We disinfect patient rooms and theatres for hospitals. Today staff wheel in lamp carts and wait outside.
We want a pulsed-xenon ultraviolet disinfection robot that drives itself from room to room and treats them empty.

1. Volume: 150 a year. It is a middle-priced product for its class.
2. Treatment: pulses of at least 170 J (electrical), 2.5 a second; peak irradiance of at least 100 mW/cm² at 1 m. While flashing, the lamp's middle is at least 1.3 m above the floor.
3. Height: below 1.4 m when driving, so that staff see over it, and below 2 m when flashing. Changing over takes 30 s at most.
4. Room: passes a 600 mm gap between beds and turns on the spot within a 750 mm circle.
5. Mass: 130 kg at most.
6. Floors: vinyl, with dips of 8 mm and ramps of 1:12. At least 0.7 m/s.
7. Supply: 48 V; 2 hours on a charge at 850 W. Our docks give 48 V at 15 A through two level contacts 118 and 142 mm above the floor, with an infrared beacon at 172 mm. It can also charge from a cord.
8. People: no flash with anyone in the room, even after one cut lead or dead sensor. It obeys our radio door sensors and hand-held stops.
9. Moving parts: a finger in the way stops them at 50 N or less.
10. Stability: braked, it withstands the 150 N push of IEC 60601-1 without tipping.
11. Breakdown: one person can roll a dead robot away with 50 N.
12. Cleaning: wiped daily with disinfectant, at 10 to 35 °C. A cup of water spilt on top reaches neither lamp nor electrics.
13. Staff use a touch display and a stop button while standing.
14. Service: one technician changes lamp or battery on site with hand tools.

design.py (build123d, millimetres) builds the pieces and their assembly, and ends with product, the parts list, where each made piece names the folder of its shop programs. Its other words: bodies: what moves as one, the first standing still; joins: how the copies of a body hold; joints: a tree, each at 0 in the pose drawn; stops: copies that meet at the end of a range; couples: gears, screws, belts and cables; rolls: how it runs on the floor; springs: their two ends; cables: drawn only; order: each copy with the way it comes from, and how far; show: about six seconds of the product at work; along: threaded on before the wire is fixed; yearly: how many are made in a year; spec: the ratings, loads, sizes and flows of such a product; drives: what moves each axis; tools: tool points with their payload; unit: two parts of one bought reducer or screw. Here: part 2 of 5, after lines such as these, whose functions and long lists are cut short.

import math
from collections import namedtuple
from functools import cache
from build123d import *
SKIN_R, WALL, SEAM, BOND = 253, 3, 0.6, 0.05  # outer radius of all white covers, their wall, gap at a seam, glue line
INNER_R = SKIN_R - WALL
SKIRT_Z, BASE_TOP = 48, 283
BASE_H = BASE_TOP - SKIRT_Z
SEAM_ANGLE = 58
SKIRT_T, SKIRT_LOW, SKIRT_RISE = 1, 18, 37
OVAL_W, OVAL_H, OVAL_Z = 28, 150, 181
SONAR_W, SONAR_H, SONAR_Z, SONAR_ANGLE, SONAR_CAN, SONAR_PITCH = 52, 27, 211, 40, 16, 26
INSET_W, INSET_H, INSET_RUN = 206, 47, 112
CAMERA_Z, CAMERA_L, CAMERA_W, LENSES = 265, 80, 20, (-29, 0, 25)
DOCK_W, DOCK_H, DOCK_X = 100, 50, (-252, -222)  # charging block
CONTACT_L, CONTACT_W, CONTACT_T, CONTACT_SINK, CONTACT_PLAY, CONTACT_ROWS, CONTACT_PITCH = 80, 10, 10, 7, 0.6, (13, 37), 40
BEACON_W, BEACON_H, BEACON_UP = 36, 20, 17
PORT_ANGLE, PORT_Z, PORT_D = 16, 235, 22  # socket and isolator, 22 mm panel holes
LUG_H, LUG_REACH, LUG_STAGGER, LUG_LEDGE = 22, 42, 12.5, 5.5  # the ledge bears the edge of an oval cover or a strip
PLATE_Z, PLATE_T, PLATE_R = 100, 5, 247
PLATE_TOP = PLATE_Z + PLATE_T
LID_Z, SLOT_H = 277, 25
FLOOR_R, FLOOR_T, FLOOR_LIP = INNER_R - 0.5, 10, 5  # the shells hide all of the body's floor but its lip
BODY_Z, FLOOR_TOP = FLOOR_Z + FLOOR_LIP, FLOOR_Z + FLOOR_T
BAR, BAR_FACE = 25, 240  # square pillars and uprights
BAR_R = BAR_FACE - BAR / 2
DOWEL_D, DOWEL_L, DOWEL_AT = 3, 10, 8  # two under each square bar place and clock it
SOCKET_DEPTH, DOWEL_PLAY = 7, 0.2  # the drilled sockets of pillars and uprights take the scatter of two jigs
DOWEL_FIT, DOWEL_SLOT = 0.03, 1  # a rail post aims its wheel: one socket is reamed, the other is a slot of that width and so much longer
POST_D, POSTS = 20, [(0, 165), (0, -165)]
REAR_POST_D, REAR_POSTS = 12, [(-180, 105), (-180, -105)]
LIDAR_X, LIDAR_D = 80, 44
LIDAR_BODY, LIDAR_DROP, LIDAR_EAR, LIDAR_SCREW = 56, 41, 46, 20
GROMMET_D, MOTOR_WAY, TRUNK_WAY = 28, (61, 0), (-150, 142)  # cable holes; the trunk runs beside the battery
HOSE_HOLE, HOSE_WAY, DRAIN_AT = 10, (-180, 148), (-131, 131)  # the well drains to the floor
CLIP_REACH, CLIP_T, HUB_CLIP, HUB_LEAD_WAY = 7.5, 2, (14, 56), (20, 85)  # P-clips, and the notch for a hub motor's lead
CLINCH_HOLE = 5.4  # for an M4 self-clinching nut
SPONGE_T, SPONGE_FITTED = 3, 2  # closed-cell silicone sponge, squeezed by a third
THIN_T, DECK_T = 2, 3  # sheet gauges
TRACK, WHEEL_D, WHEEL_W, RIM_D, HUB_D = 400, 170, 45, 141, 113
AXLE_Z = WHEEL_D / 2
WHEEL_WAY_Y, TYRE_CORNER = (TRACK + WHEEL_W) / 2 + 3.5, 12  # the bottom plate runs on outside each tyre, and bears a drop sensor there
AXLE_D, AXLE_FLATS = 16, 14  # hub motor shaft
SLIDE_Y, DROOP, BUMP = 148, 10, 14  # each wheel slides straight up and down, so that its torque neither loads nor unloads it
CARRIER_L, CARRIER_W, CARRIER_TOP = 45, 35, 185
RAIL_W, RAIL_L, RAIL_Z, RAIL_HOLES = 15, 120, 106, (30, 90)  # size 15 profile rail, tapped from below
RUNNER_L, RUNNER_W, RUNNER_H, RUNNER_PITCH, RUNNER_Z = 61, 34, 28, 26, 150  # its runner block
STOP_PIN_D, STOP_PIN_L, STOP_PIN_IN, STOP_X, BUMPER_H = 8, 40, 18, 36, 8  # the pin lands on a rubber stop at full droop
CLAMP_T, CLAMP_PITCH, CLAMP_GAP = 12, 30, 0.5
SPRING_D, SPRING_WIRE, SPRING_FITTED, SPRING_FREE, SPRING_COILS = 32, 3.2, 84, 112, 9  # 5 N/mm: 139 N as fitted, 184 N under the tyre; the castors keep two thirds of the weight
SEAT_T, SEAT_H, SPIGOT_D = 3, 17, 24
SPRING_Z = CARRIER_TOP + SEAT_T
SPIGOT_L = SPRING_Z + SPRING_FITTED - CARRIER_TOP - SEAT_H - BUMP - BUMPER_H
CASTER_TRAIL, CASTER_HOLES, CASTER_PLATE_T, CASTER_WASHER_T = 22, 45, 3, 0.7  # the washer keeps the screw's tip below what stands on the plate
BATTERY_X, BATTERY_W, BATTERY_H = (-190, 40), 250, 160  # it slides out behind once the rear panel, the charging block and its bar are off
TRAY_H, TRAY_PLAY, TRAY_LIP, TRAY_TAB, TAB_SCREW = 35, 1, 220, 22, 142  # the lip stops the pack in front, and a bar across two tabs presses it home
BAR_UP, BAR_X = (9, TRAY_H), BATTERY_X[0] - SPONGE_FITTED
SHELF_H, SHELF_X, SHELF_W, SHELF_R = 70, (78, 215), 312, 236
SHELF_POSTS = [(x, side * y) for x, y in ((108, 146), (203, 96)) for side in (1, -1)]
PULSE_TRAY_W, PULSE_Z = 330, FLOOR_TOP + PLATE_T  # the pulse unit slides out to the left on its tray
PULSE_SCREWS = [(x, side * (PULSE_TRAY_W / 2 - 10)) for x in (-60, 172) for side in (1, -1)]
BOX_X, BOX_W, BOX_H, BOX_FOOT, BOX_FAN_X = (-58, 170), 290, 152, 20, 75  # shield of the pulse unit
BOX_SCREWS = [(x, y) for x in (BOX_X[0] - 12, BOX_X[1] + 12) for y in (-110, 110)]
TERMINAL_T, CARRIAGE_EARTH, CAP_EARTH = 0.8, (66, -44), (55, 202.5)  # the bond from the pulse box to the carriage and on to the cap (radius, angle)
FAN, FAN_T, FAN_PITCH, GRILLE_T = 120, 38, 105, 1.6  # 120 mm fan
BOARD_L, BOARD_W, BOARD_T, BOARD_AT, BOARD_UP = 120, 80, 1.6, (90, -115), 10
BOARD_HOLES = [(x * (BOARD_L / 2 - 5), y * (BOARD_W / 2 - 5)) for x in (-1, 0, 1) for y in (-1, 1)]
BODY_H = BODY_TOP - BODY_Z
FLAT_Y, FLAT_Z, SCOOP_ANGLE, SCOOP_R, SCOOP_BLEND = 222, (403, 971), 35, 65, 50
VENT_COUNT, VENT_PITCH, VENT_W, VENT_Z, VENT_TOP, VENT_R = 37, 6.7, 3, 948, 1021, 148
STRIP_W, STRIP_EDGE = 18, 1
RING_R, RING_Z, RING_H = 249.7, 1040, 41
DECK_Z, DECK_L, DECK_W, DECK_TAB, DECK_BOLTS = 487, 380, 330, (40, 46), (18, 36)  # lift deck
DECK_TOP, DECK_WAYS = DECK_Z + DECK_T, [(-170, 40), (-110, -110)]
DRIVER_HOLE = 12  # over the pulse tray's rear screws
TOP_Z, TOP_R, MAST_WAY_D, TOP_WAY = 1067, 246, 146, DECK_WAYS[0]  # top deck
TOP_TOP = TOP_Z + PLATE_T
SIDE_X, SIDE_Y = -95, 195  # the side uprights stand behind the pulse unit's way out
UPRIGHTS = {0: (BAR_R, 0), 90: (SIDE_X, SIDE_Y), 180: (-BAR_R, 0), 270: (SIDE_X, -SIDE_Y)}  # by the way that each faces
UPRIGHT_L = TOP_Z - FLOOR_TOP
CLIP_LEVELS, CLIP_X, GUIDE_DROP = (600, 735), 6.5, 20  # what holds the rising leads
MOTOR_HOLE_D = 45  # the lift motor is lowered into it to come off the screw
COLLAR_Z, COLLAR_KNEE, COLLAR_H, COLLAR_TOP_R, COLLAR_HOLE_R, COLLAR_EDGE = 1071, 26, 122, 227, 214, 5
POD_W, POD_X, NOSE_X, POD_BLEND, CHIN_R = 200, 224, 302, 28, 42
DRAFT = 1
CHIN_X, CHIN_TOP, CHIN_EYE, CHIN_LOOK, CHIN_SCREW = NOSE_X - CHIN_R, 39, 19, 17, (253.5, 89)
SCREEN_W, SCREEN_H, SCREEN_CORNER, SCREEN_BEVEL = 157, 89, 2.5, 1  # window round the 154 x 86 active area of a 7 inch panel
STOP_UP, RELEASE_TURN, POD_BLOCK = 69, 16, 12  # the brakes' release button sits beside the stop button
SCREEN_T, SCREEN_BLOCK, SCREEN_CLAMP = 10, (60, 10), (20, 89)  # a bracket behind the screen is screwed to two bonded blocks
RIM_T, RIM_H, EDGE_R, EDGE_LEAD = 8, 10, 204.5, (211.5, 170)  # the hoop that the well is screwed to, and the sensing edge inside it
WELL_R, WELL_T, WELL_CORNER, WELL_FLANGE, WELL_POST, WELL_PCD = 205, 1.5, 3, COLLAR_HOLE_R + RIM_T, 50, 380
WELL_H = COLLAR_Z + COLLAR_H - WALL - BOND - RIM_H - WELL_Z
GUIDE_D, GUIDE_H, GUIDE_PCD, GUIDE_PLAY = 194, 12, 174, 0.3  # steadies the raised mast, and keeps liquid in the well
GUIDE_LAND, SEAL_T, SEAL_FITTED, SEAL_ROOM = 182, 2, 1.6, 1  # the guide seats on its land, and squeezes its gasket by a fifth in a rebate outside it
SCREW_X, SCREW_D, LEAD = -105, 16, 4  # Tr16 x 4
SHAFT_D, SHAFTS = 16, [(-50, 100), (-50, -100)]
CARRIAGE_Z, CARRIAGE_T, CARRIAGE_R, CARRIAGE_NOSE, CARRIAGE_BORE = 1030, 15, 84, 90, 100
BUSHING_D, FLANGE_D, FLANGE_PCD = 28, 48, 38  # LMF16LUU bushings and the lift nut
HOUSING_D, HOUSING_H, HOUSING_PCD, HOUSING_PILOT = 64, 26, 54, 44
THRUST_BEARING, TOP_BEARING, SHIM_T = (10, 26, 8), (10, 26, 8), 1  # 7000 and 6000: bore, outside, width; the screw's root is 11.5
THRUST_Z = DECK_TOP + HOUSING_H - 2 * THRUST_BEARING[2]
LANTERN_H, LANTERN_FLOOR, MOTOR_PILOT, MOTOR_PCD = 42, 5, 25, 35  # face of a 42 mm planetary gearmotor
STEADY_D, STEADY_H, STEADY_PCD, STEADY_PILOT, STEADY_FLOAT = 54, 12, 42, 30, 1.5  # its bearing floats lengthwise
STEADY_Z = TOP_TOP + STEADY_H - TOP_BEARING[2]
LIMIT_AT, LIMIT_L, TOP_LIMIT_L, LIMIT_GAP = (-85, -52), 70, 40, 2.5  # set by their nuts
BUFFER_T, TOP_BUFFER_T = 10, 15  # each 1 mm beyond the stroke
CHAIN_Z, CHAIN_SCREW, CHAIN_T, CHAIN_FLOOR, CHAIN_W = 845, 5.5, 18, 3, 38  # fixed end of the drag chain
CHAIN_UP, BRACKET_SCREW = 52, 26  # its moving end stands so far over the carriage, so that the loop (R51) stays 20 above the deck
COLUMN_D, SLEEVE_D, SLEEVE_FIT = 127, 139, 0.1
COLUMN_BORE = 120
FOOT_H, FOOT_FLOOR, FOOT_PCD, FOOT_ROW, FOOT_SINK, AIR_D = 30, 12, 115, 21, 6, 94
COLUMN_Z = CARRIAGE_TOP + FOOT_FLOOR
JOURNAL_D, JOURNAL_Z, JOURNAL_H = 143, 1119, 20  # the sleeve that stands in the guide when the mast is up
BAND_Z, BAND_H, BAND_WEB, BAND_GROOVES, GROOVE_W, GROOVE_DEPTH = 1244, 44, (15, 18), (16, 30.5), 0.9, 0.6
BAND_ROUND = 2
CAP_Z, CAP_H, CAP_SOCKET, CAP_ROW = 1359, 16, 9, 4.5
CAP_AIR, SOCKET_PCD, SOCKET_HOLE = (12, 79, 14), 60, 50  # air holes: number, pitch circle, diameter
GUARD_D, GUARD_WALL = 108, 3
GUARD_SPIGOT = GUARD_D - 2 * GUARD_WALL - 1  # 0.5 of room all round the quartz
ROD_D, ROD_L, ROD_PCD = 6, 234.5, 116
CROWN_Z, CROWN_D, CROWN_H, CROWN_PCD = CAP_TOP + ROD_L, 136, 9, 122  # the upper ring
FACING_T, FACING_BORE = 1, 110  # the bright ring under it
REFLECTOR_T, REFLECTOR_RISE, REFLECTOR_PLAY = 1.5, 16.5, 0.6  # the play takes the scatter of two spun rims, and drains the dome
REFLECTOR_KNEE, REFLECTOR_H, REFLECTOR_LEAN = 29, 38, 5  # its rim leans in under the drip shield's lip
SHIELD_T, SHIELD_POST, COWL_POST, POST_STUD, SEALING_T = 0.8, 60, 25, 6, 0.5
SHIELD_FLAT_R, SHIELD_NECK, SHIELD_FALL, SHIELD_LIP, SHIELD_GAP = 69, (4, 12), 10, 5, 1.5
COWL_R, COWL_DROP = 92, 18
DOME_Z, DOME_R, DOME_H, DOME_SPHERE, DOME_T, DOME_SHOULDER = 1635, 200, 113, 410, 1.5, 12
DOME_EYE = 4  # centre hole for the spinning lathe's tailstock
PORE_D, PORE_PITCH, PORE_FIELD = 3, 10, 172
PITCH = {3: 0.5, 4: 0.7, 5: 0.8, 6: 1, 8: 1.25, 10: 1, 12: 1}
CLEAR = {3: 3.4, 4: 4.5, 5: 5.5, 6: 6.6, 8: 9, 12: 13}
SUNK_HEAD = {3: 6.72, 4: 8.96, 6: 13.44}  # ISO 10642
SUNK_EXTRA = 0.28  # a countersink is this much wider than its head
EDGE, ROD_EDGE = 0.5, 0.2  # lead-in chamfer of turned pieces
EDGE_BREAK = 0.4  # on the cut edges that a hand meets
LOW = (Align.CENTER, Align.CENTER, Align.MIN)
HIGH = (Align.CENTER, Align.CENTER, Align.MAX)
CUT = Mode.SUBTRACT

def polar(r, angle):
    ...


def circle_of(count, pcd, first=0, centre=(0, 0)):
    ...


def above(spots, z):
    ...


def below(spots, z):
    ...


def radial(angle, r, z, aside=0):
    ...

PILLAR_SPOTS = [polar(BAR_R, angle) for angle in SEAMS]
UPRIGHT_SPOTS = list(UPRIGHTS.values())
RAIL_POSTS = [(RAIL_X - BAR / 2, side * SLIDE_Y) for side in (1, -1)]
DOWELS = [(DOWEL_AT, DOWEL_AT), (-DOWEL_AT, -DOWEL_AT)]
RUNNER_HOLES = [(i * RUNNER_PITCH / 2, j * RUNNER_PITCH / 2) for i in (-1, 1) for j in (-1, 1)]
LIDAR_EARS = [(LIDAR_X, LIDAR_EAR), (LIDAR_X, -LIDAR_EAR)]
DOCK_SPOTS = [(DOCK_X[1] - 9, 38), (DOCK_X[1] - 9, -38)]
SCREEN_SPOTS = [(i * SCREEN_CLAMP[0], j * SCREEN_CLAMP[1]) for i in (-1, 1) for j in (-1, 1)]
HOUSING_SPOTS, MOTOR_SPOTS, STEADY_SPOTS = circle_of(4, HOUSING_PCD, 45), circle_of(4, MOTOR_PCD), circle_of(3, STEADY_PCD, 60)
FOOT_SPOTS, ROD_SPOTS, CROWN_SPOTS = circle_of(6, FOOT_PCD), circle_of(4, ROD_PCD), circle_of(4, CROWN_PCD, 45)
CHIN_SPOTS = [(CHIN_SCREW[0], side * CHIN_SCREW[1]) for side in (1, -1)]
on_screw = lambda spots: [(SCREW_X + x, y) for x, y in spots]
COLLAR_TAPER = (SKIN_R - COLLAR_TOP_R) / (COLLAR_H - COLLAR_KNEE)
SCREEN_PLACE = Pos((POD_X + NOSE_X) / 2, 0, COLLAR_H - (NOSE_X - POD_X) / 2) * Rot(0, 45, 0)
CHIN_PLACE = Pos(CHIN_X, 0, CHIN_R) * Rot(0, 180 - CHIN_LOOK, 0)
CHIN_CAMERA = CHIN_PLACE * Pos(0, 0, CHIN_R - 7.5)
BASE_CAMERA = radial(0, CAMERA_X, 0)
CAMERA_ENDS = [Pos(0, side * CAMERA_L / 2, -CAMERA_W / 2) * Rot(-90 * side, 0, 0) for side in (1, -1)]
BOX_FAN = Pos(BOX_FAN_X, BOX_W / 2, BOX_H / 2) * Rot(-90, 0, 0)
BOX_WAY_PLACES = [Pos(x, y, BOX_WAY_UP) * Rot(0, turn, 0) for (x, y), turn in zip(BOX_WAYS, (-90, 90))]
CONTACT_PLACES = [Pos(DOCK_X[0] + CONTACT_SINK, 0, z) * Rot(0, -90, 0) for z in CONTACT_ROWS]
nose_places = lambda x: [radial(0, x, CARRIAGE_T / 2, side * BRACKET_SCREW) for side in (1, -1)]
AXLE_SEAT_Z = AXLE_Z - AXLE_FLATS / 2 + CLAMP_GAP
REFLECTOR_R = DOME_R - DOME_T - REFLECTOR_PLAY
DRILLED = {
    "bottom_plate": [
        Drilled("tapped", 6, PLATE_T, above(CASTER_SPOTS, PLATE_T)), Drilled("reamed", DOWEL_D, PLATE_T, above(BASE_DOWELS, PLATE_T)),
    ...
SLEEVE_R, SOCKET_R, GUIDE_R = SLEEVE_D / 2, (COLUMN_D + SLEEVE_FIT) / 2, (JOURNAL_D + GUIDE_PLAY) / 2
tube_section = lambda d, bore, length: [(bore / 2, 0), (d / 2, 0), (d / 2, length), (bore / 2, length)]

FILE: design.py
SECTIONS = {
    "slot_post": tube_section(POST_D, 0, SLOT_H),
    "rear_post": tube_section(REAR_POST_D, 0, SLOT_H),
    "guard_rod": tube_section(ROD_D, 0, ROD_L),
    "column": tube_section(COLUMN_D, COLUMN_BORE, BAND_Z + BAND_WEB[0] - COLUMN_Z),
    "lamp_tube": tube_section(COLUMN_D, COLUMN_BORE, CAP_Z + CAP_SOCKET - BAND_Z - BAND_WEB[1]),
    "guide_sleeve": [(SOCKET_R, 0), (JOURNAL_D / 2, 0), (JOURNAL_D / 2, JOURNAL_H - 4), (JOURNAL_D / 2 - 1.5, JOURNAL_H), (SOCKET_R, JOURNAL_H)],
    "mast_guide": [(GUIDE_R, 0), (GUIDE_LAND / 2, 0), (GUIDE_LAND / 2, SEAL_FITTED), (GUIDE_D / 2, SEAL_FITTED), (GUIDE_D / 2, GUIDE_H), (GUIDE_R, GUIDE_H)],
    "spring_seat": [(0, 0), (SPRING_D / 2 + 1, 0), (SPRING_D / 2 + 1, SEAT_T), (SPIGOT_D / 2, SEAT_T), (SPIGOT_D / 2, SEAT_H), (0, SEAT_H)],
    "spring_post": [(0, -SPIGOT_L), (SPIGOT_D / 2, -SPIGOT_L), (SPIGOT_D / 2, 0), (SPRING_D / 2 + 1, 0), (SPRING_D / 2 + 1, LID_Z - SPRING_Z - SPRING_FITTED), (0, LID_Z - SPRING_Z - SPRING_FITTED)],
    "motor_lantern": [(MOTOR_PILOT / 2, 0), (HOUSING_D / 2, 0), (HOUSING_D / 2, LANTERN_H), (HOUSING_PILOT / 2, LANTERN_H), (HOUSING_PILOT / 2, LANTERN_FLOOR), (MOTOR_PILOT / 2, LANTERN_FLOOR)],
    "thrust_housing": [(11, -6), (HOUSING_PILOT / 2 - 0.03, -6), (HOUSING_PILOT / 2 - 0.03, 0), (HOUSING_D / 2, 0), (HOUSING_D / 2, HOUSING_H), (THRUST_BEARING[1] / 2, HOUSING_H), (THRUST_BEARING[1] / 2, THRUST_Z - DECK_TOP), (11, THRUST_Z - DECK_TOP)],
    "steady_housing": [(11, -DECK_T), (STEADY_PILOT / 2, -DECK_T), (STEADY_PILOT / 2, 0), (STEADY_D / 2, 0), (STEADY_D / 2, STEADY_H), (TOP_BEARING[1] / 2, STEADY_H), (TOP_BEARING[1] / 2, STEADY_Z - TOP_TOP - STEADY_FLOAT), (11, STEADY_Z - TOP_TOP - STEADY_FLOAT)],
    "column_foot": [(AIR_D / 2, -3), (CARRIAGE_BORE / 2 - 0.05, -3), (CARRIAGE_BORE / 2 - 0.05, 0), (SLEEVE_R, 0), (SLEEVE_R, FOOT_H), (SOCKET_R, FOOT_H), (SOCKET_R, FOOT_FLOOR), (AIR_D / 2, FOOT_FLOOR)],
    "band": [(SOCKET_R, 0), (SLEEVE_R, 0), (SLEEVE_R, BAND_H), (SOCKET_R, BAND_H), (SOCKET_R, BAND_WEB[1]), (COLUMN_BORE / 2, BAND_WEB[1]), (COLUMN_BORE / 2, BAND_WEB[0]), (SOCKET_R, BAND_WEB[0])],
    "column_cap": [(SOCKET_R, 0), (SLEEVE_R, 0), (SLEEVE_R, CAP_H), (GUARD_SPIGOT / 2, CAP_H), (GUARD_SPIGOT / 2, CAP_H + 5), (AIR_D / 2, CAP_H + 5), (AIR_D / 2, CAP_H), (SOCKET_HOLE / 2, CAP_H), (SOCKET_HOLE / 2, CAP_SOCKET), (SOCKET_R, CAP_SOCKET)],
    "upper_ring": [(AIR_D / 2, -5), (GUARD_SPIGOT / 2, -5), (GUARD_SPIGOT / 2, 0), (CROWN_D / 2, 0), (CROWN_D / 2, CROWN_H), (AIR_D / 2, CROWN_H)],
}


# ---- Features that many pieces share; each works on the part that is being built
def rod(d, z0, z1, spots=((0, 0),), mode=Mode.ADD):
    with Locations(*above(spots, z0)):
        Cylinder(d / 2, z1 - z0, align=LOW, mode=mode)


def bore(d, z0, z1, spots=((0, 0),)):
    rod(d, z0, z1, spots, CUT)


def block(x, y, z, mode=Mode.ADD):
    """A box from its extents; a single number is a size about the origin."""
    spans = [span if isinstance(span, tuple) else (-span / 2, span / 2) for span in (x, y, z)]
    with Locations(tuple(a for a, _ in spans)):
        Box(*(b - a for a, b in spans), align=Align.MIN, mode=mode)


def drill_holes(piece):
    for kind, d, depth, places in DRILLED.get(piece, []):
        with Locations(*places):
            if kind == "sunk":
                CounterSinkHole(CLEAR[d] / 2, (SUNK_HEAD[d] + SUNK_EXTRA) / 2, depth, 90)
            else:
                Cylinder(d / 2, depth, align=HIGH, mode=CUT)
            if kind == "blind":
                Cylinder((d - PITCH[d]) / 2, depth + 2 * PITCH[d], align=HIGH, mode=CUT)
            elif kind in ("socket", "close socket"):
                with Locations((0, 0, -depth)):
                    Cone(0, d / 2, 0.3 * d, align=HIGH, mode=CUT)  # the drill's point


def left_turn(a, b, c):
    return (b[0] - a[0]) * (c[1] - b[1]) > (b[1] - a[1]) * (c[0] - b[0])


def chamfered(section, size=EDGE):
    """An anticlockwise half section with its outside corners broken."""
    points = []
    for a, b, c in zip(section[-1:] + section, section, section[1:] + section[:1]):
        toward = lambda p: tuple(v + (w - v) * size / math.dist(b, p) for v, w in zip(b, p))
        points += [toward(a), toward(c)] if b[0] and left_turn(a, b, c) else [b]
    return points


def turned_section(piece):
    return chamfered(SECTIONS[piece], ROD_EDGE if piece == "guard_rod" else EDGE)


def revolved(section, mode=Mode.ADD):
    with BuildSketch(Plane.XZ) as half:
        Polygon(*section, align=None)
    revolve(half.sketch, Axis.Z, mode=mode)


def turned(piece):
    revolved(turned_section(piece))
    drill_holes(piece)


def sheet_section(line, t, radius, plane):
    """The section of a bent sheet: it lies left of the line, and every bend has that inside radius."""
    ways = [(Vector(*b) - Vector(*a)).normalized() for a, b in zip(line, line[1:])]
    normals = [Vector(-way.Y, way.X) for way in ways]
    other = [Vector(*p) + (m + n) * t / (1 + m.dot(n)) for p, m, n in zip(line, normals[:1] + normals, normals + normals[-1:])]
    with BuildSketch(plane) as section:
        Polygon(*line, *[(p.X, p.Y) for p in other[::-1]], align=None)
        for k in range(1, len(line) - 1):
            inside, outside = (other[k], line[k]) if left_turn(*line[k - 1:k + 2]) else (line[k], other[k])
            for corner, r in ((inside, radius), (outside, radius + t)):
                fillet(section.vertices().sort_by_distance(corner)[0], r)
    return section.sketch


def curved_wall(r0, r1, z0, z1, angle, mode=Mode.ADD):
    """A piece of a cylinder's wall that reaches that angle to each side of +x."""
    with BuildSketch(Plane.XZ.rotated((0, 0, -angle))) as section:
        Polygon((r0, z0), (r1, z0), (r1, z1), (r0, z1), align=None)
    revolve(section.sketch, Axis.Z, 2 * angle, mode=mode)


def facing(angle):
    """A sketch plane through the robot's axis that looks along that angle, with z up."""
    return Plane.YZ.rotated((0, 0, angle))


def window(angle, z, w, h, r=None, mode=CUT):
    """An opening through the covers at that angle, with round ends unless a corner radius is given."""
    with BuildSketch(facing(angle)) as outline:
        with Locations((0, z)):
            if r:
                RectangleRounded(w, h, r)
            elif w == h:
                Circle(w / 2)
            else:
                SlotOverall(max(w, h), min(w, h), rotation=90 * (h > w))
    extrude(outline.sketch, SKIN_R + 5, mode=mode)


# ---- Base covers; their origin lies on the robot's axis
def base_panel(half_angle):
    curved_wall(INNER_R, SKIN_R, 0, BASE_H, half_angle - math.degrees(SEAM / 2 / SKIN_R))
    for side in (1, -1):
        window(side * half_angle, OVAL_Z - SKIRT_Z, OVAL_W, OVAL_H)


def inset_outline(top, play=0.0):
    with BuildSketch(Plane.YZ) as outline:
        with BuildLine():
            half = INSET_W / 2 + play
            curve = Spline([(half * k / 6, top - play - INSET_H * math.cos(math.pi / 2 * INSET_W / 2 * k / 6 / INSET_RUN) ** 2) for k in range(-6, 7)])
            Polyline(curve @ 1, (half, top + 5), (-half, top + 5), curve @ 0)
        make_face()
    return outline.sketch


def make_front_panel():
    with BuildPart() as part:
        base_panel(SEAM_ANGLE)
        for angle in (-SONAR_ANGLE, 0, SONAR_ANGLE):
            window(angle, SONAR_Z - SKIRT_Z, SONAR_W, SONAR_H)
        extrude(inset_outline(BASE_H, 0.4), SKIN_R + 5, mode=CUT)
        curved_wall(INNER_R - 1, SKIN_R + 1, BASE_H - 1.2, BASE_H, math.degrees(math.asin((INSET_W / 2 + 0.6) / INNER_R)), CUT)
    return part.part


def make_side_panel():
    with BuildPart() as part:
        base_panel(90 - SEAM_ANGLE)
    return part.part


def make_rear_panel():
    with BuildPart() as part:
        base_panel(SEAM_ANGLE)
        dock = PLATE_TOP - SKIRT_Z
        curved_wall(INNER_R - 1, SKIN_R + 1, dock - 1, dock + DOCK_H + 1, math.degrees(math.asin((DOCK_W / 2 + 1) / INNER_R)), CUT)
        window(0, dock + DOCK_H + BEACON_UP, BEACON_W + 2, BEACON_H + 2, 4)
        window(0, SONAR_Z - SKIRT_Z, SONAR_W, SONAR_H)
        for side in (1, -1):
            window(side * PORT_ANGLE, PORT_Z - SKIRT_Z, PORT_D + 0.6, PORT_D + 0.6)
    return part.part


def skirt(middle, half_angle):
    """A length of the skirt whose middle lies that many degrees from the front; it rises toward the sides."""
    r = SKIN_R + BOND
    curved_wall(r, r + SKIRT_T, 0, SKIRT_LOW + SKIRT_RISE + 1, half_angle - math.degrees(SEAM / 2 / SKIN_R))
    angles = [(half_angle + 2) * k / 8 for k in range(-8, 9)]
    with BuildSketch(Plane.YZ) as outline:
        with BuildLine():
            edge = Spline([(polar(r, a)[1], SKIRT_LOW + SKIRT_RISE * abs(polar(1, middle + a)[1]) ** 3) for a in angles])
            Polyline(edge @ 1, ((edge @ 1).X, -1), ((edge @ 0).X, -1), edge @ 0)
        make_face()
    extrude(outline.sketch, SKIN_R + 5, dir=(1, 0, 0), mode=Mode.INTERSECT)


def make_end_skirt():
    with BuildPart() as part:
        skirt(0, SEAM_ANGLE)
    return part.part


def make_side_skirt():
    with BuildPart() as part:
        skirt(90, 90 - SEAM_ANGLE)
    return part.part


def make_oval_cover():
    with BuildPart() as part:
        curved_wall(INNER_R, SKIN_R, -OVAL_H, OVAL_H, 5)
        window(0, 0, OVAL_W - 2 * SEAM, OVAL_H - 2 * SEAM, mode=Mode.INTERSECT)
    return part.part


def make_sonar_bezel():
    with BuildPart() as part:
        curved_wall(INNER_R - 1, SKIN_R, -SONAR_H, SONAR_H, 10)
        window(0, 0, SONAR_W - SEAM, SONAR_H - SEAM, mode=Mode.INTERSECT)
        curved_wall(INNER_R - WALL, INNER_R - BOND, -SONAR_H / 2 - 4, SONAR_H / 2 + 4, 6.8)
        with Locations(*[radial(0, SKIN_R + 1, 0, side * SONAR_PITCH / 2) for side in (1, -1)]):
            Cylinder(SONAR_CAN / 2 + 0.15, 10, align=HIGH, mode=CUT)
    return part.part


def camera_ears(place, reach):
    """Two ears that the depth camera is screwed between; they reach that far ahead of its face."""
    for end in CAMERA_ENDS:
        with Locations(place * Pos(0, math.copysign(CAMERA_L / 2 + 2, end.position.Y), reach)):
            Box(14, 4, CAMERA_W - 4 + reach, align=HIGH)
        with Locations(place * end):
            Cylinder(CLEAR[3] / 2, 4, align=LOW, mode=CUT)


def make_sensor_inset():
    top = BASE_TOP - CAMERA_Z
    with BuildPart() as part:
        curved_wall(INNER_R, SKIN_R, -INSET_H, top, 26)
        extrude(inset_outline(top), SKIN_R + 5, mode=Mode.INTERSECT)
        with BuildPart():  # flange behind the panel
            curved_wall(INNER_R - WALL, INNER_R - BOND, top - INSET_H - 4, LID_Z - CAMERA_Z - 1, 19)
        with BuildPart():
            curved_wall(INNER_R - 1, INNER_R + 1, -INSET_H, LID_Z - CAMERA_Z - 2, 18)
            extrude(inset_outline(top + 1), SKIN_R + 5, mode=Mode.INTERSECT)
        camera_ears(BASE_CAMERA, 1.5)
        for y in LENSES:
            with Locations(radial(0, math.sqrt(SKIN_R ** 2 - y ** 2) + 1, 0, y)):
                CounterSinkHole(4.6, 8, 9, 90)
    return part.part


def lug_outline():
    """Outer and inner line of a lug, from its tongue on the pillar to its pad on the cover."""
    on = lambda r, y: (math.sqrt(r * r - y * y), y)
    outer = [(BAR_FACE + WALL, -8), (BAR_FACE + WALL, LUG_LEDGE - 1), *[on(INNER_R - BOND, y) for y in (LUG_LEDGE, 24, LUG_REACH)]]
    inner = [(BAR_FACE, -8), (BAR_FACE, LUG_LEDGE + 1.4), *[on(INNER_R - WALL, y) for y in (LUG_LEDGE + 2.4, 24, LUG_REACH)]]
    return outer, inner


@cache
def make_lug():
    outer, inner = lug_outline()
    with BuildPart() as part:
        with BuildSketch():
            with BuildLine():
                for line in (outer, inner):
                    Polyline(*line[:3])
                    ThreePointArc(*line[2:])
                Line(outer[0], inner[0])
                Line(outer[-1], inner[-1])
            make_face()
        extrude(amount=LUG_H / 2, both=True)
        with Locations(radial(0, BAR_FACE, 0)):
            Cylinder(CLEAR[4] / 2 + 0.25, WALL, align=LOW, mode=CUT)
    return part.part

# ---- Chassis
def make_bottom_plate():
    steps = [(WHEEL_D / 2 + 6, WHEEL_WAY_Y), (WHEEL_D / 2 + 6, SLIDE_Y + CARRIER_W / 2 - 2), (CARRIER_L / 2 + 3, SLIDE_Y + CARRIER_W / 2 - 2),
             (CARRIER_L / 2 + 3, SLIDE_Y - CARRIER_W / 2 - 3), (HUB_LEAD_WAY[0] / 2, SLIDE_Y - CARRIER_W / 2 - 3), (HUB_LEAD_WAY[0] / 2, HUB_LEAD_WAY[1])]
    with BuildPart() as part:
        with BuildSketch() as outline:
            Circle(PLATE_R)
            for side in (1, -1):
                Polygon(*[(-side * x, side * y) for x, y in steps], *[(side * x, side * y) for x, y in steps[::-1]], align=None, mode=CUT)
            fillet([v for v in outline.vertices() if 1 < abs(v.Y) < TRACK / 2], 3)
            fillet([v for v in outline.vertices() if abs(v.Y) > TRACK / 2], TYRE_CORNER)
        extrude(amount=PLATE_T)
        chamfer(part.edges().group_by(Axis.Z)[0], EDGE_BREAK)
        for d, spots in ((CLEAR[8], PILLAR_SPOTS + RAIL_POSTS), (CLEAR[6], DOCK_SPOTS), (GROMMET_D, [MOTOR_WAY]), (HOSE_HOLE, [HOSE_WAY])):
            bore(d, 0, PLATE_T, spots)
        drill_holes("bottom_plate")
    return part.part


def make_base_top():
    with BuildPart() as part:
        rod(2 * INNER_R - 1, 0, PLATE_T)
        for d, spots in ((LIDAR_D + 2, [(LIDAR_X, 0)]), (GROMMET_D, [TRUNK_WAY]), (HOSE_HOLE, [HOSE_WAY])):
            bore(d, 0, PLATE_T, spots)
        drill_holes("base_top")
    return part.part


def make_body_floor():
    with BuildPart() as part:
        rod(2 * FLOOR_R, 0, FLOOR_T)
        chamfer(part.edges().group_by(Axis.Z)[0], EDGE_BREAK)
        for d, spots in ((MOTOR_HOLE_D, [(SCREW_X, 0)]), (GROMMET_D, [TRUNK_WAY]), (HOSE_HOLE, [HOSE_WAY])):
            bore(d, 0, FLOOR_T, spots)
        drill_holes("body_floor")
    return part.part


def make_pillar():
    with BuildPart() as part:
        block(BAR, BAR, (0, LID_Z - PLATE_TOP))
        drill_holes("pillar")
    return part.part


def make_slot_post():
    with BuildPart() as part:
        turned("slot_post")
    return part.part


def make_rear_post():
    with BuildPart() as part:
        turned("rear_post")
    return part.part


def make_rail_post():
    with BuildPart() as part:
        block(BAR, BAR, (0, LID_Z - PLATE_TOP))
        with BuildSketch():
            with Locations(DOWELS[1]):
                SlotCenterToCenter(DOWEL_SLOT, DOWEL_D + DOWEL_FIT, rotation=45)
        extrude(amount=SOCKET_DEPTH, mode=CUT)
        drill_holes("rail_post")
    return part.part


def make_wheel_carrier():  # origin on the floor under the axle
    with BuildPart() as part:
        block(CARRIER_L, CARRIER_W, (AXLE_SEAT_Z, CARRIER_TOP))
        block(AXLE_D + 0.2, CARRIER_W, (AXLE_SEAT_Z, AXLE_Z + AXLE_FLATS / 2), CUT)
        drill_holes("wheel_carrier")
    return part.part


def make_axle_clamp():
    with BuildPart() as part:
        with BuildSketch():
            RectangleRounded(CLAMP_PITCH + 20, CARRIER_W - 5, 3)
        extrude(amount=CLAMP_T)
        drill_holes("axle_clamp")
    return part.part


def make_spring_seat():
    with BuildPart() as part:
        turned("spring_seat")
    return part.part


def make_spring_post():
    with BuildPart() as part:
        turned("spring_post")
    return part.part


def make_wheel_spring():
    with BuildPart() as part:
        revolved(tube_section(SPRING_D, SPRING_D - 2 * SPRING_WIRE, SPRING_FITTED))
    return part.part


def make_battery_tray():
    side, front, corner = BATTERY_W / 2 + TRAY_PLAY + DECK_T, BATTERY_X[1] + DECK_T, 2 * DECK_T
    with BuildPart() as part:
        extrude(sheet_section([(-side, TRAY_H), (-side, 0), (side, 0), (side, TRAY_H)], DECK_T, DECK_T, Plane.YZ.offset(BAR_X + corner + 4)), front - BAR_X - 2 * corner - 8, dir=(1, 0, 0))
        extrude(sheet_section([(0, 0), (front, 0), (front, TRAY_H)], DECK_T, DECK_T, Plane.XZ), TRAY_LIP / 2, both=True)
        for line in ([(BAR_X, side + TRAY_TAB), (BAR_X, side - DECK_T), (0, side - DECK_T)], [(0, DECK_T - side), (BAR_X, DECK_T - side), (BAR_X, -side - TRAY_TAB)]):
            extrude(sheet_section(line, DECK_T, DECK_T, Plane.XY.offset(BAR_UP[0])), TRAY_H - BAR_UP[0], dir=(0, 0, 1))
        drill_holes("battery_tray")
    return part.part


def make_battery_bar():
    with BuildPart() as part:
        with BuildSketch():
            RectangleRounded(BAR_UP[1] - BAR_UP[0], 2 * TAB_SCREW + 16, 3)
        extrude(amount=DECK_T)
        bore(CLEAR[5] + 0.5, 0, DECK_T, [(0, -TAB_SCREW), (0, TAB_SCREW)])
    return part.part


def make_battery_pad():
    with BuildPart() as part:
        block(BAR_UP[1] - BAR_UP[0] - 2, BATTERY_W - 20, (0, SPONGE_T))
    return part.part


def make_shelf():
    with BuildPart() as part:
        with BuildSketch() as outline:
            with Locations((sum(SHELF_X) / 2, 0)):
                Rectangle(SHELF_X[1] - SHELF_X[0], SHELF_W)
            Circle(SHELF_R, mode=Mode.INTERSECT)
            fillet(outline.vertices(), 6)
        extrude(amount=THIN_T)
        bore(CLEAR[5], 0, THIN_T, SHELF_POSTS)
        drill_holes("shelf")
    return part.part


def make_lidar_bracket():
    side, ear, top = LIDAR_BODY / 2 + 5, LIDAR_EAR + 8, LIDAR_DROP
    line = [(-ear, top), (-side, top), (-side, 0), (side, 0), (side, top), (ear, top)]
    with BuildPart() as part:
        extrude(sheet_section(line, THIN_T, THIN_T, Plane.YZ), LIDAR_BODY / 2 - 2, both=True)
        bore(CLEAR[4], top, top + THIN_T, [(0, y) for _, y in LIDAR_EARS])
        bore(CLEAR[3], 0, THIN_T, circle_of(4, 2 * LIDAR_SCREW, 45))
    return part.part


def make_charging_block():
    with BuildPart() as part:
        block(DOCK_X, DOCK_W, (0, DOCK_H))
        with BuildSketch(*CONTACT_PLACES):
            SlotOverall(CONTACT_L + CONTACT_PLAY, CONTACT_W + CONTACT_PLAY, rotation=90)
        extrude(amount=CONTACT_SINK, mode=CUT)
        drill_holes("charging_block")
    return part.part


def make_charging_contact():
    with BuildPart() as part:
        with BuildSketch():
            SlotOverall(CONTACT_L, CONTACT_W, rotation=90)
        extrude(amount=CONTACT_T)
        drill_holes("charging_contact")
    return part.part


# ---- Body frame
def make_upright():
    with BuildPart() as part:
        block(BAR, BAR, (0, UPRIGHT_L))
        drill_holes("upright")
    return part.part


def make_cable_guide():  # keeps the rear leads off the carriage
    back, (x, y) = BAR / 2 - BAR_R, TOP_WAY
    with BuildPart() as part:
        extrude(sheet_section([(back, GUIDE_DROP + 8), (back, 0), (x + 22, 0)], DECK_T, DECK_T, Plane.XZ.offset(BAR / 2)), BAR / 2 + y + 22, dir=(0, 1, 0))
        bore(GROMMET_D, 0, DECK_T, [TOP_WAY])
        with Locations(*[radial(0, back, GUIDE_DROP, side * CHAIN_SCREW) for side in (1, -1)]):
            Cylinder(CLEAR[4] / 2 + 0.25, DECK_T, align=LOW, mode=CUT)
    return part.part


def deck_bolts(inset):
    """Places on the lift deck's four tabs, that far in from the uprights."""
    return [Pos(*spot) * radial(angle + 180, inset + BAR / 2, z) for angle, spot in UPRIGHTS.items() for z in DECK_BOLTS]


def make_lift_deck():
    with BuildPart() as part:
        with BuildSketch() as outline:
            Rectangle(DECK_L, DECK_W)
            chamfer(outline.vertices(), 40)
        extrude(amount=DECK_T)
        for plane, r in ((Plane.XZ, BAR_R), (Plane.YZ.offset(SIDE_X), SIDE_Y)):
            end = r - BAR / 2
            extrude(sheet_section([(-end, DECK_TAB[1]), (-end, 0), (end, 0), (end, DECK_TAB[1])], DECK_T, DECK_T, plane), DECK_TAB[0] / 2, both=True)
        with Locations(*deck_bolts(0)):
            Cylinder(CLEAR[5] / 2 + 0.25, DECK_T, align=LOW, mode=CUT)
        for d, spots in ((HOUSING_PILOT + 0.3, [(SCREW_X, 0)]), (CLEAR[5], on_screw(HOUSING_SPOTS)), (CLEAR[12], [LIMIT_AT]), (FAN - 10, [(0, 0)]), (GROMMET_D, DECK_WAYS), (DRIVER_HOLE, PULSE_SCREWS[:2])):
            bore(d, 0, DECK_T, spots)
        drill_holes("lift_deck")
    return part.part


def make_top_deck():
    with BuildPart() as part:
        with BuildSketch():
            Circle(TOP_R)
            Circle(MAST_WAY_D / 2, mode=CUT)
            RectangleRounded(CARRIAGE_NOSE + 45, CHAIN_W + 10, 6, align=(Align.MIN, Align.CENTER), mode=CUT)
        extrude(amount=PLATE_T)
        for d, spots in ((STEADY_PILOT + 0.4, [(SCREW_X, 0)]), (CLEAR[12], [LIMIT_AT]), (CLEAR[6], UPRIGHT_SPOTS), (GROMMET_D, [TOP_WAY]), (HOSE_HOLE, [DRAIN_AT])):
            bore(d, 0, PLATE_T, spots)
        drill_holes("top_deck")
    return part.part


def make_pulse_tray():
    with BuildPart() as part:
        with BuildSketch():
            with Locations((sum(BOX_X) / 2, 0)):
                RectangleRounded(BOX_X[1] - BOX_X[0] + 2 * BOX_FOOT, PULSE_TRAY_W, 20)
        extrude(amount=PLATE_T)
        bore(CLEAR[5], 0, PLATE_T, PULSE_SCREWS)
        drill_holes("pulse_tray")
    return part.part


def make_pulse_box():
    (back, front), half, roof, corner = BOX_X, BOX_W / 2 - THIN_T, BOX_H - THIN_T, 2 * THIN_T
    ends = [(back - BOX_FOOT, 0), (back + THIN_T, 0), (back + THIN_T, roof), (front - THIN_T, roof), (front - THIN_T, 0), (front + BOX_FOOT, 0)]
    with BuildPart() as part:
        block((back + corner, front - corner), BOX_W - 2 * corner, (roof, BOX_H))
        extrude(sheet_section(ends, THIN_T, THIN_T, Plane.XZ), BOX_W / 2 - corner - 1, both=True)
        extrude(sheet_section([(-half, 1), (-half, roof), (half, roof), (half, 1)], THIN_T, THIN_T, Plane.YZ.offset((back + front) / 2)), (front - back) / 2 - corner - 1, both=True)
        bore(CLEAR[4] + 0.5, 0, THIN_T, BOX_SCREWS)
        with Locations(*BOX_WAY_PLACES):
            Cylinder(PORT_D / 2 + 0.25, THIN_T, align=HIGH, mode=CUT)
        with Locations(BOX_FAN):
            Cylinder(FAN / 2 - 4, THIN_T, align=HIGH, mode=CUT)
        with BuildSketch(Plane.XZ.offset(half)):
            with Locations(((back + front) / 2, BOX_H / 2)):
                with GridLocations(12, 0, 15, 1):
                    SlotOverall(100, 5, rotation=90)
        extrude(amount=THIN_T, mode=CUT)
        drill_holes("pulse_box")
    return part.part


def make_io_board():
    with BuildPart() as part:
        block(BOARD_L, BOARD_W, (0, BOARD_T))
        bore(3.2, 0, BOARD_T, BOARD_HOLES)
    return part.part


# ---- Lift
def make_motor_lantern():
    with BuildPart() as part:
        turned("motor_lantern")
    return part.part


def make_thrust_housing():
    with BuildPart() as part:
        turned("thrust_housing")
    return part.part


def make_bearing_cover():
    with BuildPart() as part:
        rod(HOUSING_D + 4, 0, DECK_T)
        bore(THRUST_BEARING[1] - 4, 0, DECK_T)
        bore(CLEAR[5], 0, DECK_T, HOUSING_SPOTS)
    return part.part


def make_steady_housing():
    with BuildPart() as part:
        turned("steady_housing")
    return part.part


def make_carriage():
    (x, y), boss = SHAFTS[0], FLANGE_D / 2 + 6
    half = [(CARRIAGE_NOSE, BRACKET_SCREW + 14), (CARRIAGE_R - 14, CARRIAGE_R - 14), (x + boss / 2, y + boss), (x - boss * 0.8, y + boss), (SCREW_X - boss, boss * 0.7)]
    with BuildPart() as part:
        with BuildSketch() as outline:
            Polygon(*half, *[(u, -v) for u, v in half[::-1]], align=None)
            fillet(outline.vertices(), 12)
        extrude(amount=CARRIAGE_T)
        for d, spots in ((CARRIAGE_BORE, [(0, 0)]), (BUSHING_D, SHAFTS + [(SCREW_X, 0)])):
            bore(d, 0, CARRIAGE_T, spots)
            for z, places in ((0, below), (CARRIAGE_T, above)):
                with Locations(*places(spots, z)):
                    Cone(d / 2 - 0.5, d / 2 + 0.4, 0.9, align=HIGH, mode=CUT)
        with Locations(*below(FOOT_SPOTS, 0)):
            CounterBoreHole(CLEAR[5] / 2, 5, FOOT_SINK, CARRIAGE_T)
        drill_holes("carriage")
    return part.part


def make_chain_bracket():
    half = [(BRACKET_SCREW + 8, 0), (BRACKET_SCREW + 8, CARRIAGE_T), (CHAIN_W / 2, CARRIAGE_T), (CHAIN_W / 2, CHAIN_UP + 10)]
    with BuildPart() as part:
        with BuildSketch(Plane.YZ) as outline:
            Polygon(*half, *[(-y, z) for y, z in half[::-1]], align=None)
            fillet(outline.vertices(), 3)
        extrude(amount=DECK_T)
        with Locations(*nose_places(0)):
            Cylinder(CLEAR[4] / 2, DECK_T, align=LOW, mode=CUT)
        drill_holes("chain_bracket")
    return part.part


def make_lower_buffer():
    with BuildPart() as part:
        revolved(tube_section(BUSHING_D, SHAFT_D - 0.6, BUFFER_T))
    return part.part


def make_upper_buffer():
    with BuildPart() as part:
        revolved(tube_section(BUSHING_D, SHAFT_D - 0.6, TOP_BUFFER_T))
    return part.part


# ---- Mast
def make_column_foot():
    with BuildPart() as part:
        turned("column_foot")
    return part.part


def make_column():
    with BuildPart() as part:
        turned("column")
    return part.part


def make_guide_sleeve():
    with BuildPart() as part:
        turned("guide_sleeve")
    return part.part


def make_band():
    with BuildPart() as part:
        revolved(SECTIONS["band"])
        chamfer([edge for edge in part.edges().filter_by(GeomType.CIRCLE) if edge.radius < SOCKET_R - 1 or edge.radius < SLEEVE_R - 1 and round(edge.arc_center.Z) in (0, BAND_H)], EDGE)
        fillet([edge for edge in part.edges().filter_by(GeomType.CIRCLE) if edge.radius > SLEEVE_R - 1], BAND_ROUND)
        drill_holes("band")
        for z in BAND_GROOVES:
            revolved([(SLEEVE_R - GROOVE_DEPTH, z), (SLEEVE_R + 1, z), (SLEEVE_R + 1, z + GROOVE_W), (SLEEVE_R - GROOVE_DEPTH, z + GROOVE_W)], CUT)
    return part.part


def make_lamp_tube():
    with BuildPart() as part:
        turned("lamp_tube")
    return part.part


def make_column_cap():
    with BuildPart() as part:
        turned("column_cap")
    return part.part


def make_guard_cushion():
    with BuildPart() as part:
        revolved(tube_section(GUARD_D + 1, GUARD_SPIGOT + 0.2, SPONGE_T))
    return part.part


def make_guard_rod():
    with BuildPart() as part:
        turned("guard_rod")
    return part.part


def make_upper_ring():
    with BuildPart() as part:
        turned("upper_ring")
    return part.part


def make_ring_facing():
    with BuildPart() as part:
        with BuildSketch():
            Circle(CROWN_D / 2)
            Circle(FACING_BORE / 2, mode=CUT)
            with PolarLocations((ROD_PCD - ROD_D) / 2, len(ROD_SPOTS)):
                SlotCenterToCenter(ROD_D, CLEAR[ROD_D], mode=CUT)
        extrude(amount=FACING_T)
        bore(CLEAR[3], 0, FACING_T, CROWN_SPOTS)
    return part.part


def reflector_section():
    line = [(AIR_D / 2, 0), (CROWN_D / 2 + 1, 0), (REFLECTOR_R, REFLECTOR_RISE), (REFLECTOR_R, REFLECTOR_KNEE), (REFLECTOR_R - REFLECTOR_LEAN, REFLECTOR_H)]
    return sheet_section(line, REFLECTOR_T, 3, Plane.XZ)


def make_reflector():
    with BuildPart() as part:
        revolve(reflector_section(), Axis.Z)
        drill_holes("reflector")
    return part.part


def shield_section():
    (run, neck), lip = SHIELD_NECK, DOME_R - DOME_T - SHIELD_GAP - SHIELD_T
    line = [(AIR_D / 2, 0), (SHIELD_FLAT_R, 0), (SHIELD_FLAT_R + run, -neck), (lip, -neck - SHIELD_FALL), (lip, -neck - SHIELD_FALL - SHIELD_LIP)]
    return sheet_section(line, SHIELD_T, 2, Plane.XZ)


def make_drip_shield():
    with BuildPart() as part:
        revolve(shield_section(), Axis.Z)
        drill_holes("drip_shield")
    return part.part


def cowl_section():
    return sheet_section([(0, 0), (SHIELD_FLAT_R, 0), (COWL_R, -COWL_DROP)], SHIELD_T, 5, Plane.XZ)


def make_cowl():
    with BuildPart() as part:
        revolve(cowl_section(), Axis.Z)
        drill_holes("cowl")
    return part.part


def dome_section():
    with BuildSketch(Plane.XZ) as section:
        for inset, mode in ((0, Mode.ADD), (DOME_T, CUT)):
            with BuildSketch(mode=mode) as outline:
                with Locations((0, DOME_H - DOME_SPHERE)):
                    Circle(DOME_SPHERE - inset)
                with Locations((DOME_EYE / 2, 0)):
                    Rectangle(DOME_R - inset - DOME_EYE / 2, 2 * DOME_H, align=Align.MIN, mode=Mode.INTERSECT)
                fillet(outline.vertices().group_by(Axis.X)[-1].sort_by(Axis.Y)[-1], DOME_SHOULDER - inset)
    return section.sketch


def dome_height(r):
    return DOME_H - DOME_SPHERE + math.sqrt(DOME_SPHERE ** 2 - r * r)


def pore_rows():
    """The air holes in one quarter of the dome's crown, row by row."""
    steps = [(k + 0.5) * PORE_PITCH for k in range(int(PORE_FIELD / PORE_PITCH) + 1)]
    return [row for y in steps if (row := [(x, y) for x in steps if math.hypot(x, y) <= PORE_FIELD])]


def make_dome():
    with BuildPart() as quarter:
        revolve(dome_section(), Axis.Z, 90)
        chamfer(quarter.edges().group_by(Axis.Z)[0].sort_by(SortBy.LENGTH)[-1], EDGE_BREAK)
        drill_holes("dome")
        with Locations(*[(x, y, dome_height(math.hypot(x, y))) for row in pore_rows() for x, y in row]):
            Cylinder(PORE_D / 2, 8, mode=CUT)
    skin = Shell([face for face in quarter.faces() if face.geom_type != GeomType.PLANE or abs(face.normal_at().Z) > 0.5])
    with BuildPart() as part:
        add(Solid(Shell([face for k in range(4) for face in skin.rotate(Axis.Z, 90 * k).faces()])), clean=False)
    return part.part


# ---- Body covers; their origin lies on the robot's axis
@cache
def body_form(inset, over=0):
    """The body's shape, that far under its skin and that much longer at each end, with the recess on its +y side."""
    slope = math.radians(SCOOP_ANGLE)
    y, depth = FLAT_Y - inset, 2 * (SKIN_R - FLAT_Y)
    low, high = FLAT_Z[0] - BODY_Z - inset * math.tan(slope / 2), FLAT_Z[1] - BODY_Z + inset * math.tan(slope / 2)
    with BuildPart() as form:
        with Locations((0, 0, -over)):
            Cylinder(SKIN_R - inset, BODY_H + 2 * over, align=LOW, rotation=(0, 0, -90))
        with BuildSketch(Plane.YZ) as recess:
            Polygon((y, low), (y + depth, low - depth / math.tan(slope)), (y + depth, high + depth / math.tan(slope)), (y, high), align=None)
            fillet(recess.vertices().group_by(Axis.X)[0], SCOOP_R + inset)
        extrude(amount=SKIN_R, both=True, mode=CUT)
        on_rim = lambda p: abs(math.hypot(p.X, p.Y) - SKIN_R + inset) < 0.01 and p.Y > y - 1 and 5 < p.Z < BODY_H - 5
        fillet([edge for edge in form.edges() if on_rim(edge @ 0.5)], SCOOP_BLEND - inset)
    return form.part


def vent_slots():
    """Each slot's x, and the heights of its two end centres."""
    xs = [(k - VENT_COUNT // 2) * VENT_PITCH for k in range(VENT_COUNT)]
    return [(x, VENT_Z - BODY_Z + VENT_W / 2, VENT_TOP - BODY_Z - VENT_W / 2 - VENT_R + math.sqrt(VENT_R ** 2 - x * x)) for x in xs]


def make_body_shell():
    with BuildPart() as part:
        add(body_form(0))
        add(body_form(WALL, 5), mode=CUT)
        split(bisect_by=Plane.XZ.offset(-STRIP_W / 2 - SEAM), keep=Keep.BOTTOM)
        split(bisect_by=Plane.XY.offset(SEAM / 2))
        with BuildSketch(Plane.XZ):
            for x, z0, z1 in vent_slots():
                with Locations((x, (z0 + z1) / 2)):
                    SlotCenterToCenter(z1 - z0, VENT_W, rotation=90)
        extrude(amount=-SKIN_R - 5, mode=CUT)
    return part.part


def make_seam_strip():
    with BuildPart() as part:
        with BuildSketch():
            RectangleRounded(WALL, STRIP_W, STRIP_EDGE)
        extrude(amount=BODY_H - SEAM)
    return part.part


def make_light_ring():
    with BuildPart() as part:
        curved_wall(RING_R - WALL, RING_R, 0, RING_H, 179.95)
    return part.part


@cache
def collar_form(inset, over=0):
    """The collar with its screen pod, that far under its skin and that much longer at the bottom."""
    lean, top = math.tan(math.radians(DRAFT)), COLLAR_H - inset
    band = lambda z: SKIN_R - inset - z * lean
    cone = lambda z: COLLAR_TOP_R + (COLLAR_H - z) * COLLAR_TAPER - inset * math.hypot(1, COLLAR_TAPER)
    cheek = lambda z: POD_W / 2 - inset + (CHIN_R - z) * lean
    face = lambda z: POD_X + COLLAR_H - z - inset * math.sqrt(2)
    knee, nose = (cone(0) - band(0)) / (COLLAR_TAPER - lean), face(0) - NOSE_X + inset
    with BuildPart() as form:
        with BuildSketch(Plane.XZ) as half:
            Polygon((0, -over), (0, top), (-cone(top), top), (-band(knee), knee), (-band(-over), -over), align=None)
            fillet(half.vertices().filter_by_position(Axis.Y, knee - 1, knee + 1), 90 - inset)
        revolve(axis=Axis.Z)
        with BuildSketch(Plane.YZ):
            Polygon((-cheek(-over), -over), (cheek(-over), -over), (cheek(top), top), (-cheek(top), top), align=None)
        extrude(amount=NOSE_X + 20)
        at_root = lambda p: 1 - over < p.Z < top - 1 and POD_W / 2 < p.X < SKIN_R and abs(abs(p.Y) - POD_W / 2) < 10
        fillet([edge for edge in form.edges() if at_root(edge @ 0.5)], POD_BLEND + inset)
        with BuildSketch(Plane.XZ):
            Polygon((NOSE_X - inset + (nose + over + 5) * lean, -over - 5), (2 * NOSE_X, -over - 5), (2 * NOSE_X, top + 1), (face(top + 1), top + 1), (NOSE_X - inset, nose), align=None)
        extrude(amount=SKIN_R, both=True, mode=CUT)
        on_top = lambda p: abs(p.Z - top) < 0.01 or abs(p.X - face(p.Z)) < 0.01 or p.X > NOSE_X - inset and p.Z > 1
        fillet([edge for edge in form.edges() if on_top(edge @ 0.5)], COLLAR_EDGE - inset)
    return form.part


def chin_section(inset, top):
    """All that lies ahead of and under the pod's chin, taken that far under its skin."""
    with BuildSketch(Plane.XZ) as section:
        Polygon((CHIN_X, -1), (NOSE_X + 5, -1), (NOSE_X + 5, top), (CHIN_X, top), align=None)
        with Locations((CHIN_X, CHIN_R)):
            Circle(CHIN_R - inset, mode=CUT)
    return section.sketch


def make_collar():
    with BuildPart() as part:
        add(collar_form(0))
        add(collar_form(WALL, 5), mode=CUT)
        bore(2 * COLLAR_HOLE_R, COLLAR_H - 2 * WALL, COLLAR_H)
        extrude(chin_section(WALL, CHIN_TOP), POD_W, both=True, mode=CUT)
        with BuildSketch(SCREEN_PLACE):
            RectangleRounded(SCREEN_H, SCREEN_W, SCREEN_CORNER)
        extrude(amount=-WALL - 0.5, mode=CUT)
        for out in (-SCREEN_BEVEL, 1):
            with BuildSketch(SCREEN_PLACE * Pos(0, 0, out)):
                RectangleRounded(SCREEN_H + 2 * (SCREEN_BEVEL + out), SCREEN_W + 2 * (SCREEN_BEVEL + out), SCREEN_CORNER + SCREEN_BEVEL + out)
        loft(mode=CUT)
        drill_holes("collar")
    return part.part


def make_pod_chin():
    skin = WALL - 0.2
    with BuildPart() as part:
        with BuildSketch(Plane.XZ):
            with Locations((CHIN_X, CHIN_R)):
                Circle(CHIN_R)
                Circle(CHIN_R - skin, mode=CUT)
            Polygon((CHIN_X + 0.2, -1), (NOSE_X + 1, -1), (NOSE_X + 1, CHIN_TOP - 0.2), (CHIN_X + 0.2, CHIN_TOP - 0.2), align=None, mode=Mode.INTERSECT)
        extrude(amount=POD_W / 2 + 0.3, both=True)
        with BuildSketch():  # the flat under the pod, up to the light ring
            with Locations((CHIN_X + 0.4, 0)):
                Rectangle(CHIN_R, POD_W - 2 * WALL + 1, align=(Align.MAX, Align.CENTER))
            Circle(RING_R + 0.4, mode=CUT)
        extrude(amount=skin)
        camera_ears(CHIN_CAMERA, 5)
        for y in LENSES:
            with Locations(CHIN_PLACE * Pos(0, y, CHIN_R)):
                Cylinder(CHIN_EYE / 2, 12, mode=CUT)
        with Locations(*below(CHIN_SPOTS, 0)):
            CounterSinkHole(CLEAR[3] / 2, (SUNK_HEAD[3] + SUNK_EXTRA) / 2, WALL, 90)
    return part.part


def make_pod_block():
    with BuildPart() as part:
        block(POD_BLOCK, 2 * (POD_W / 2 - WALL + 0.4 - CHIN_SCREW[1]), (0, POD_BLOCK))
        drill_holes("pod_block")
    return part.part


def make_screen_block():
    with BuildPart() as part:
        block(*SCREEN_BLOCK, (0, SCREEN_T))
        drill_holes("screen_block")
    return part.part


def make_screen_bracket():
    with BuildPart() as part:
        with BuildSketch():
            RectangleRounded(SCREEN_BLOCK[0], 2 * SCREEN_CLAMP[1] + SCREEN_BLOCK[1], 3)
            RectangleRounded(SCREEN_BLOCK[0] - 30, SCREEN_W - 10, 5, mode=CUT)
        extrude(amount=THIN_T)
        bore(CLEAR[3], 0, THIN_T, SCREEN_SPOTS)
    return part.part


def make_collar_hoop():
    with BuildPart() as part:
        curved_wall(COLLAR_HOLE_R, COLLAR_HOLE_R + RIM_T, 0, RIM_H, 179.95)
        drill_holes("collar_hoop")
    return part.part


def well_section():
    wall = WELL_R + WELL_T
    line = [(MAST_WAY_D / 2, 0), (wall, 0), (wall, WELL_H - WELL_T), (WELL_FLANGE, WELL_H - WELL_T)]
    return sheet_section(line, WELL_T, WELL_CORNER, Plane.XZ)


def make_dome_well():
    with BuildPart() as part:
        revolve(well_section(), Axis.Z)
        drill_holes("dome_well")
    return part.part


def make_mast_guide():
    with BuildPart() as part:
        turned("mast_guide")
    return part.part


def make_mast_seal():  # the guide's gasket on the well's floor; it touches nothing that moves
    with BuildPart() as part:
        revolved(tube_section(GUIDE_D - 2 * SEAL_ROOM, GUIDE_LAND + 2 * SEAL_ROOM, SEAL_T))
    return part.part


# ---- Standard parts
def hexagon(flats, z0, z1, mode=Mode.ADD):
    with BuildSketch(Plane.XY.offset(z0)) as outline:
        RegularPolygon(flats / 2, 6, major_radius=False)
    extrude(outline.sketch, z1 - z0, mode=mode)


@cache
def cap_screw(d, length):  # ISO 4762
    head, key = {3: (5.5, 2.5), 4: (7, 3), 5: (8.5, 4), 6: (10, 5), 8: (13, 6)}[d]
    with BuildPart() as part:
        rod(d, -length, 0)
        rod(head, 0, d)
        hexagon(key, 0.45 * d, d, CUT)
    return part.part

@cache
def sunk_screw(d, length):  # ISO 10642
    head = SUNK_HEAD[d] / 2
    with BuildPart() as part:
        revolved([(0, -length), (d / 2, -length), (d / 2, d / 2 - head), (head, 0), (0, 0)])
        hexagon({3: 2, 4: 2.5, 6: 4}[d], -0.44 * d, 0, CUT)
    return part.part


def make_caster_screw():  # ISO 4017
    with BuildPart() as part:
        rod(6, -CASTER_PLATE_T - PLATE_T, 0)
        hexagon(10, 0, 4)
    return part.part


def make_dome_screw():
    with BuildPart() as part:
        revolved([(0, -6.5), (0.3, -6.5), (1.45, -4.2), (1.45, 0), (2.75, 0), (2.75, 1.4), (1.8, 2.4), (0, 2.4)])
        block(3, 0.7, (1, 3), CUT)
        block(0.7, 3, (1, 3), CUT)
    return part.part


@cache
def nut(d, flats, height):
    with BuildPart() as part:
        hexagon(flats, 0, height)
        bore(d, 0, height)
    return part.part


@cache
def pin(d, length):  # ISO 2338
    with BuildPart() as part:
        revolved(chamfered(tube_section(d, 0, length), d / 10))
    return part.part


@cache
def ring(d, inside, height):
    with BuildPart() as part:
        revolved(tube_section(d, inside, height))
    return part.part


@cache
def e_clip(groove, outside, t):  # DIN 6799
    with BuildPart() as part:
        revolved(tube_section(outside, groove, t))
        mouth = [(0, -0.42 * groove), (outside, -0.5 * groove), (outside, 0.5 * groove), (0, 0.42 * groove)]
        with BuildSketch():
            Polygon(*mouth, align=None)
        extrude(amount=t, mode=CUT)
    return part.part


@cache
def standoff(d, flats, length, male=PLATE_T):  # male and female
    with BuildPart() as part:
        hexagon(flats, 0, length)
        rod(d, -male, 0)
        bore(d, length - 2 * d, length)
    return part.part


@cache
def grommet(d, wall, shut=False):
    r, inside = d / 2, 0 if shut else d / 2 - 2
    with BuildPart() as part:
        revolved([(inside, -wall - 2), (r - 0.5, -wall - 2), (r + 0.8, -wall), (r, -wall), (r, 0), (r + 2, 0), (r + 2, 1.5), (inside, 1.5)])
    return part.part


def make_clinch_nut():
    with BuildPart() as part:
        revolved([(2, -0.9), (CLINCH_HOLE / 2, -0.9), (CLINCH_HOLE / 2, 0), (3.95, 0), (3.95, 2), (2, 2)])
    return part.part


def make_bearing_nut():
    with BuildPart() as part:
        revolved([(5, 0), (7.5, 0), (9, 1), (9, 5), (8, 7.6), (5, 7.6)])
        with PolarLocations(9, 4):
            Box(3, 3, 8, align=LOW, mode=CUT)
    return part.part


@cache
def cable_clip(d):  # its lead runs along y
    with BuildPart() as part:
        block((-d / 2 - CLIP_REACH, 5), 10, (0, CLIP_T))
        with Locations(Pos(-d / 2 - CLIP_REACH, 0, d / 2 + 1.2) * Rot(90, 0, 0)):
            Cylinder(d / 2 + 1.1, 10)
            Cylinder(d / 2, 10, mode=CUT)
        bore(CLEAR[4], 0, CLIP_T)
    return part.part


@cache
def ring_terminal():  # its lead leaves along +x
    with BuildPart() as part:
        rod(8, 0, TERMINAL_T)
        block((0, 7), 3, (0, TERMINAL_T))
        with Locations(radial(0, 5.5, 2.1)):
            Cylinder(2, 6.5, align=LOW)
        bore(4.3, 0, TERMINAL_T)
    return part.part


def make_bump_stop():
    with BuildPart() as part:
        revolved([(0, -BUMPER_H), (6.7, -BUMPER_H), (8, 0), (0, 0)])
    return part.part


# ---- Bought units
def make_rail():  # it lies along x on z = 0
    with BuildPart() as part:
        block((0, RAIL_L), RAIL_W, (0, RAIL_W))
        for side in (1, -1):
            block((0, RAIL_L), tuple(sorted((side * 6, side * RAIL_W))), (6, 10), CUT)
        bore(5, 0, 8, [(x, 0) for x in RAIL_HOLES])
    return part.part


def make_runner():
    with BuildPart() as part:
        block(RUNNER_L, RUNNER_W, (4.3, RUNNER_H))
        block(RUNNER_L, RAIL_W + 0.06, (10 - 0.03, RAIL_W + 0.03), CUT)
        block(RUNNER_L, RAIL_W + 0.06, (0, 6.03), CUT)
        block(RUNNER_L, 12.06, (0, 10), CUT)
        bore(4, RUNNER_H - 6, RUNNER_H, RUNNER_HOLES)
    return part.part


HUB_SHOULDER = SLIDE_Y + CARRIER_W / 2 - TRACK / 2
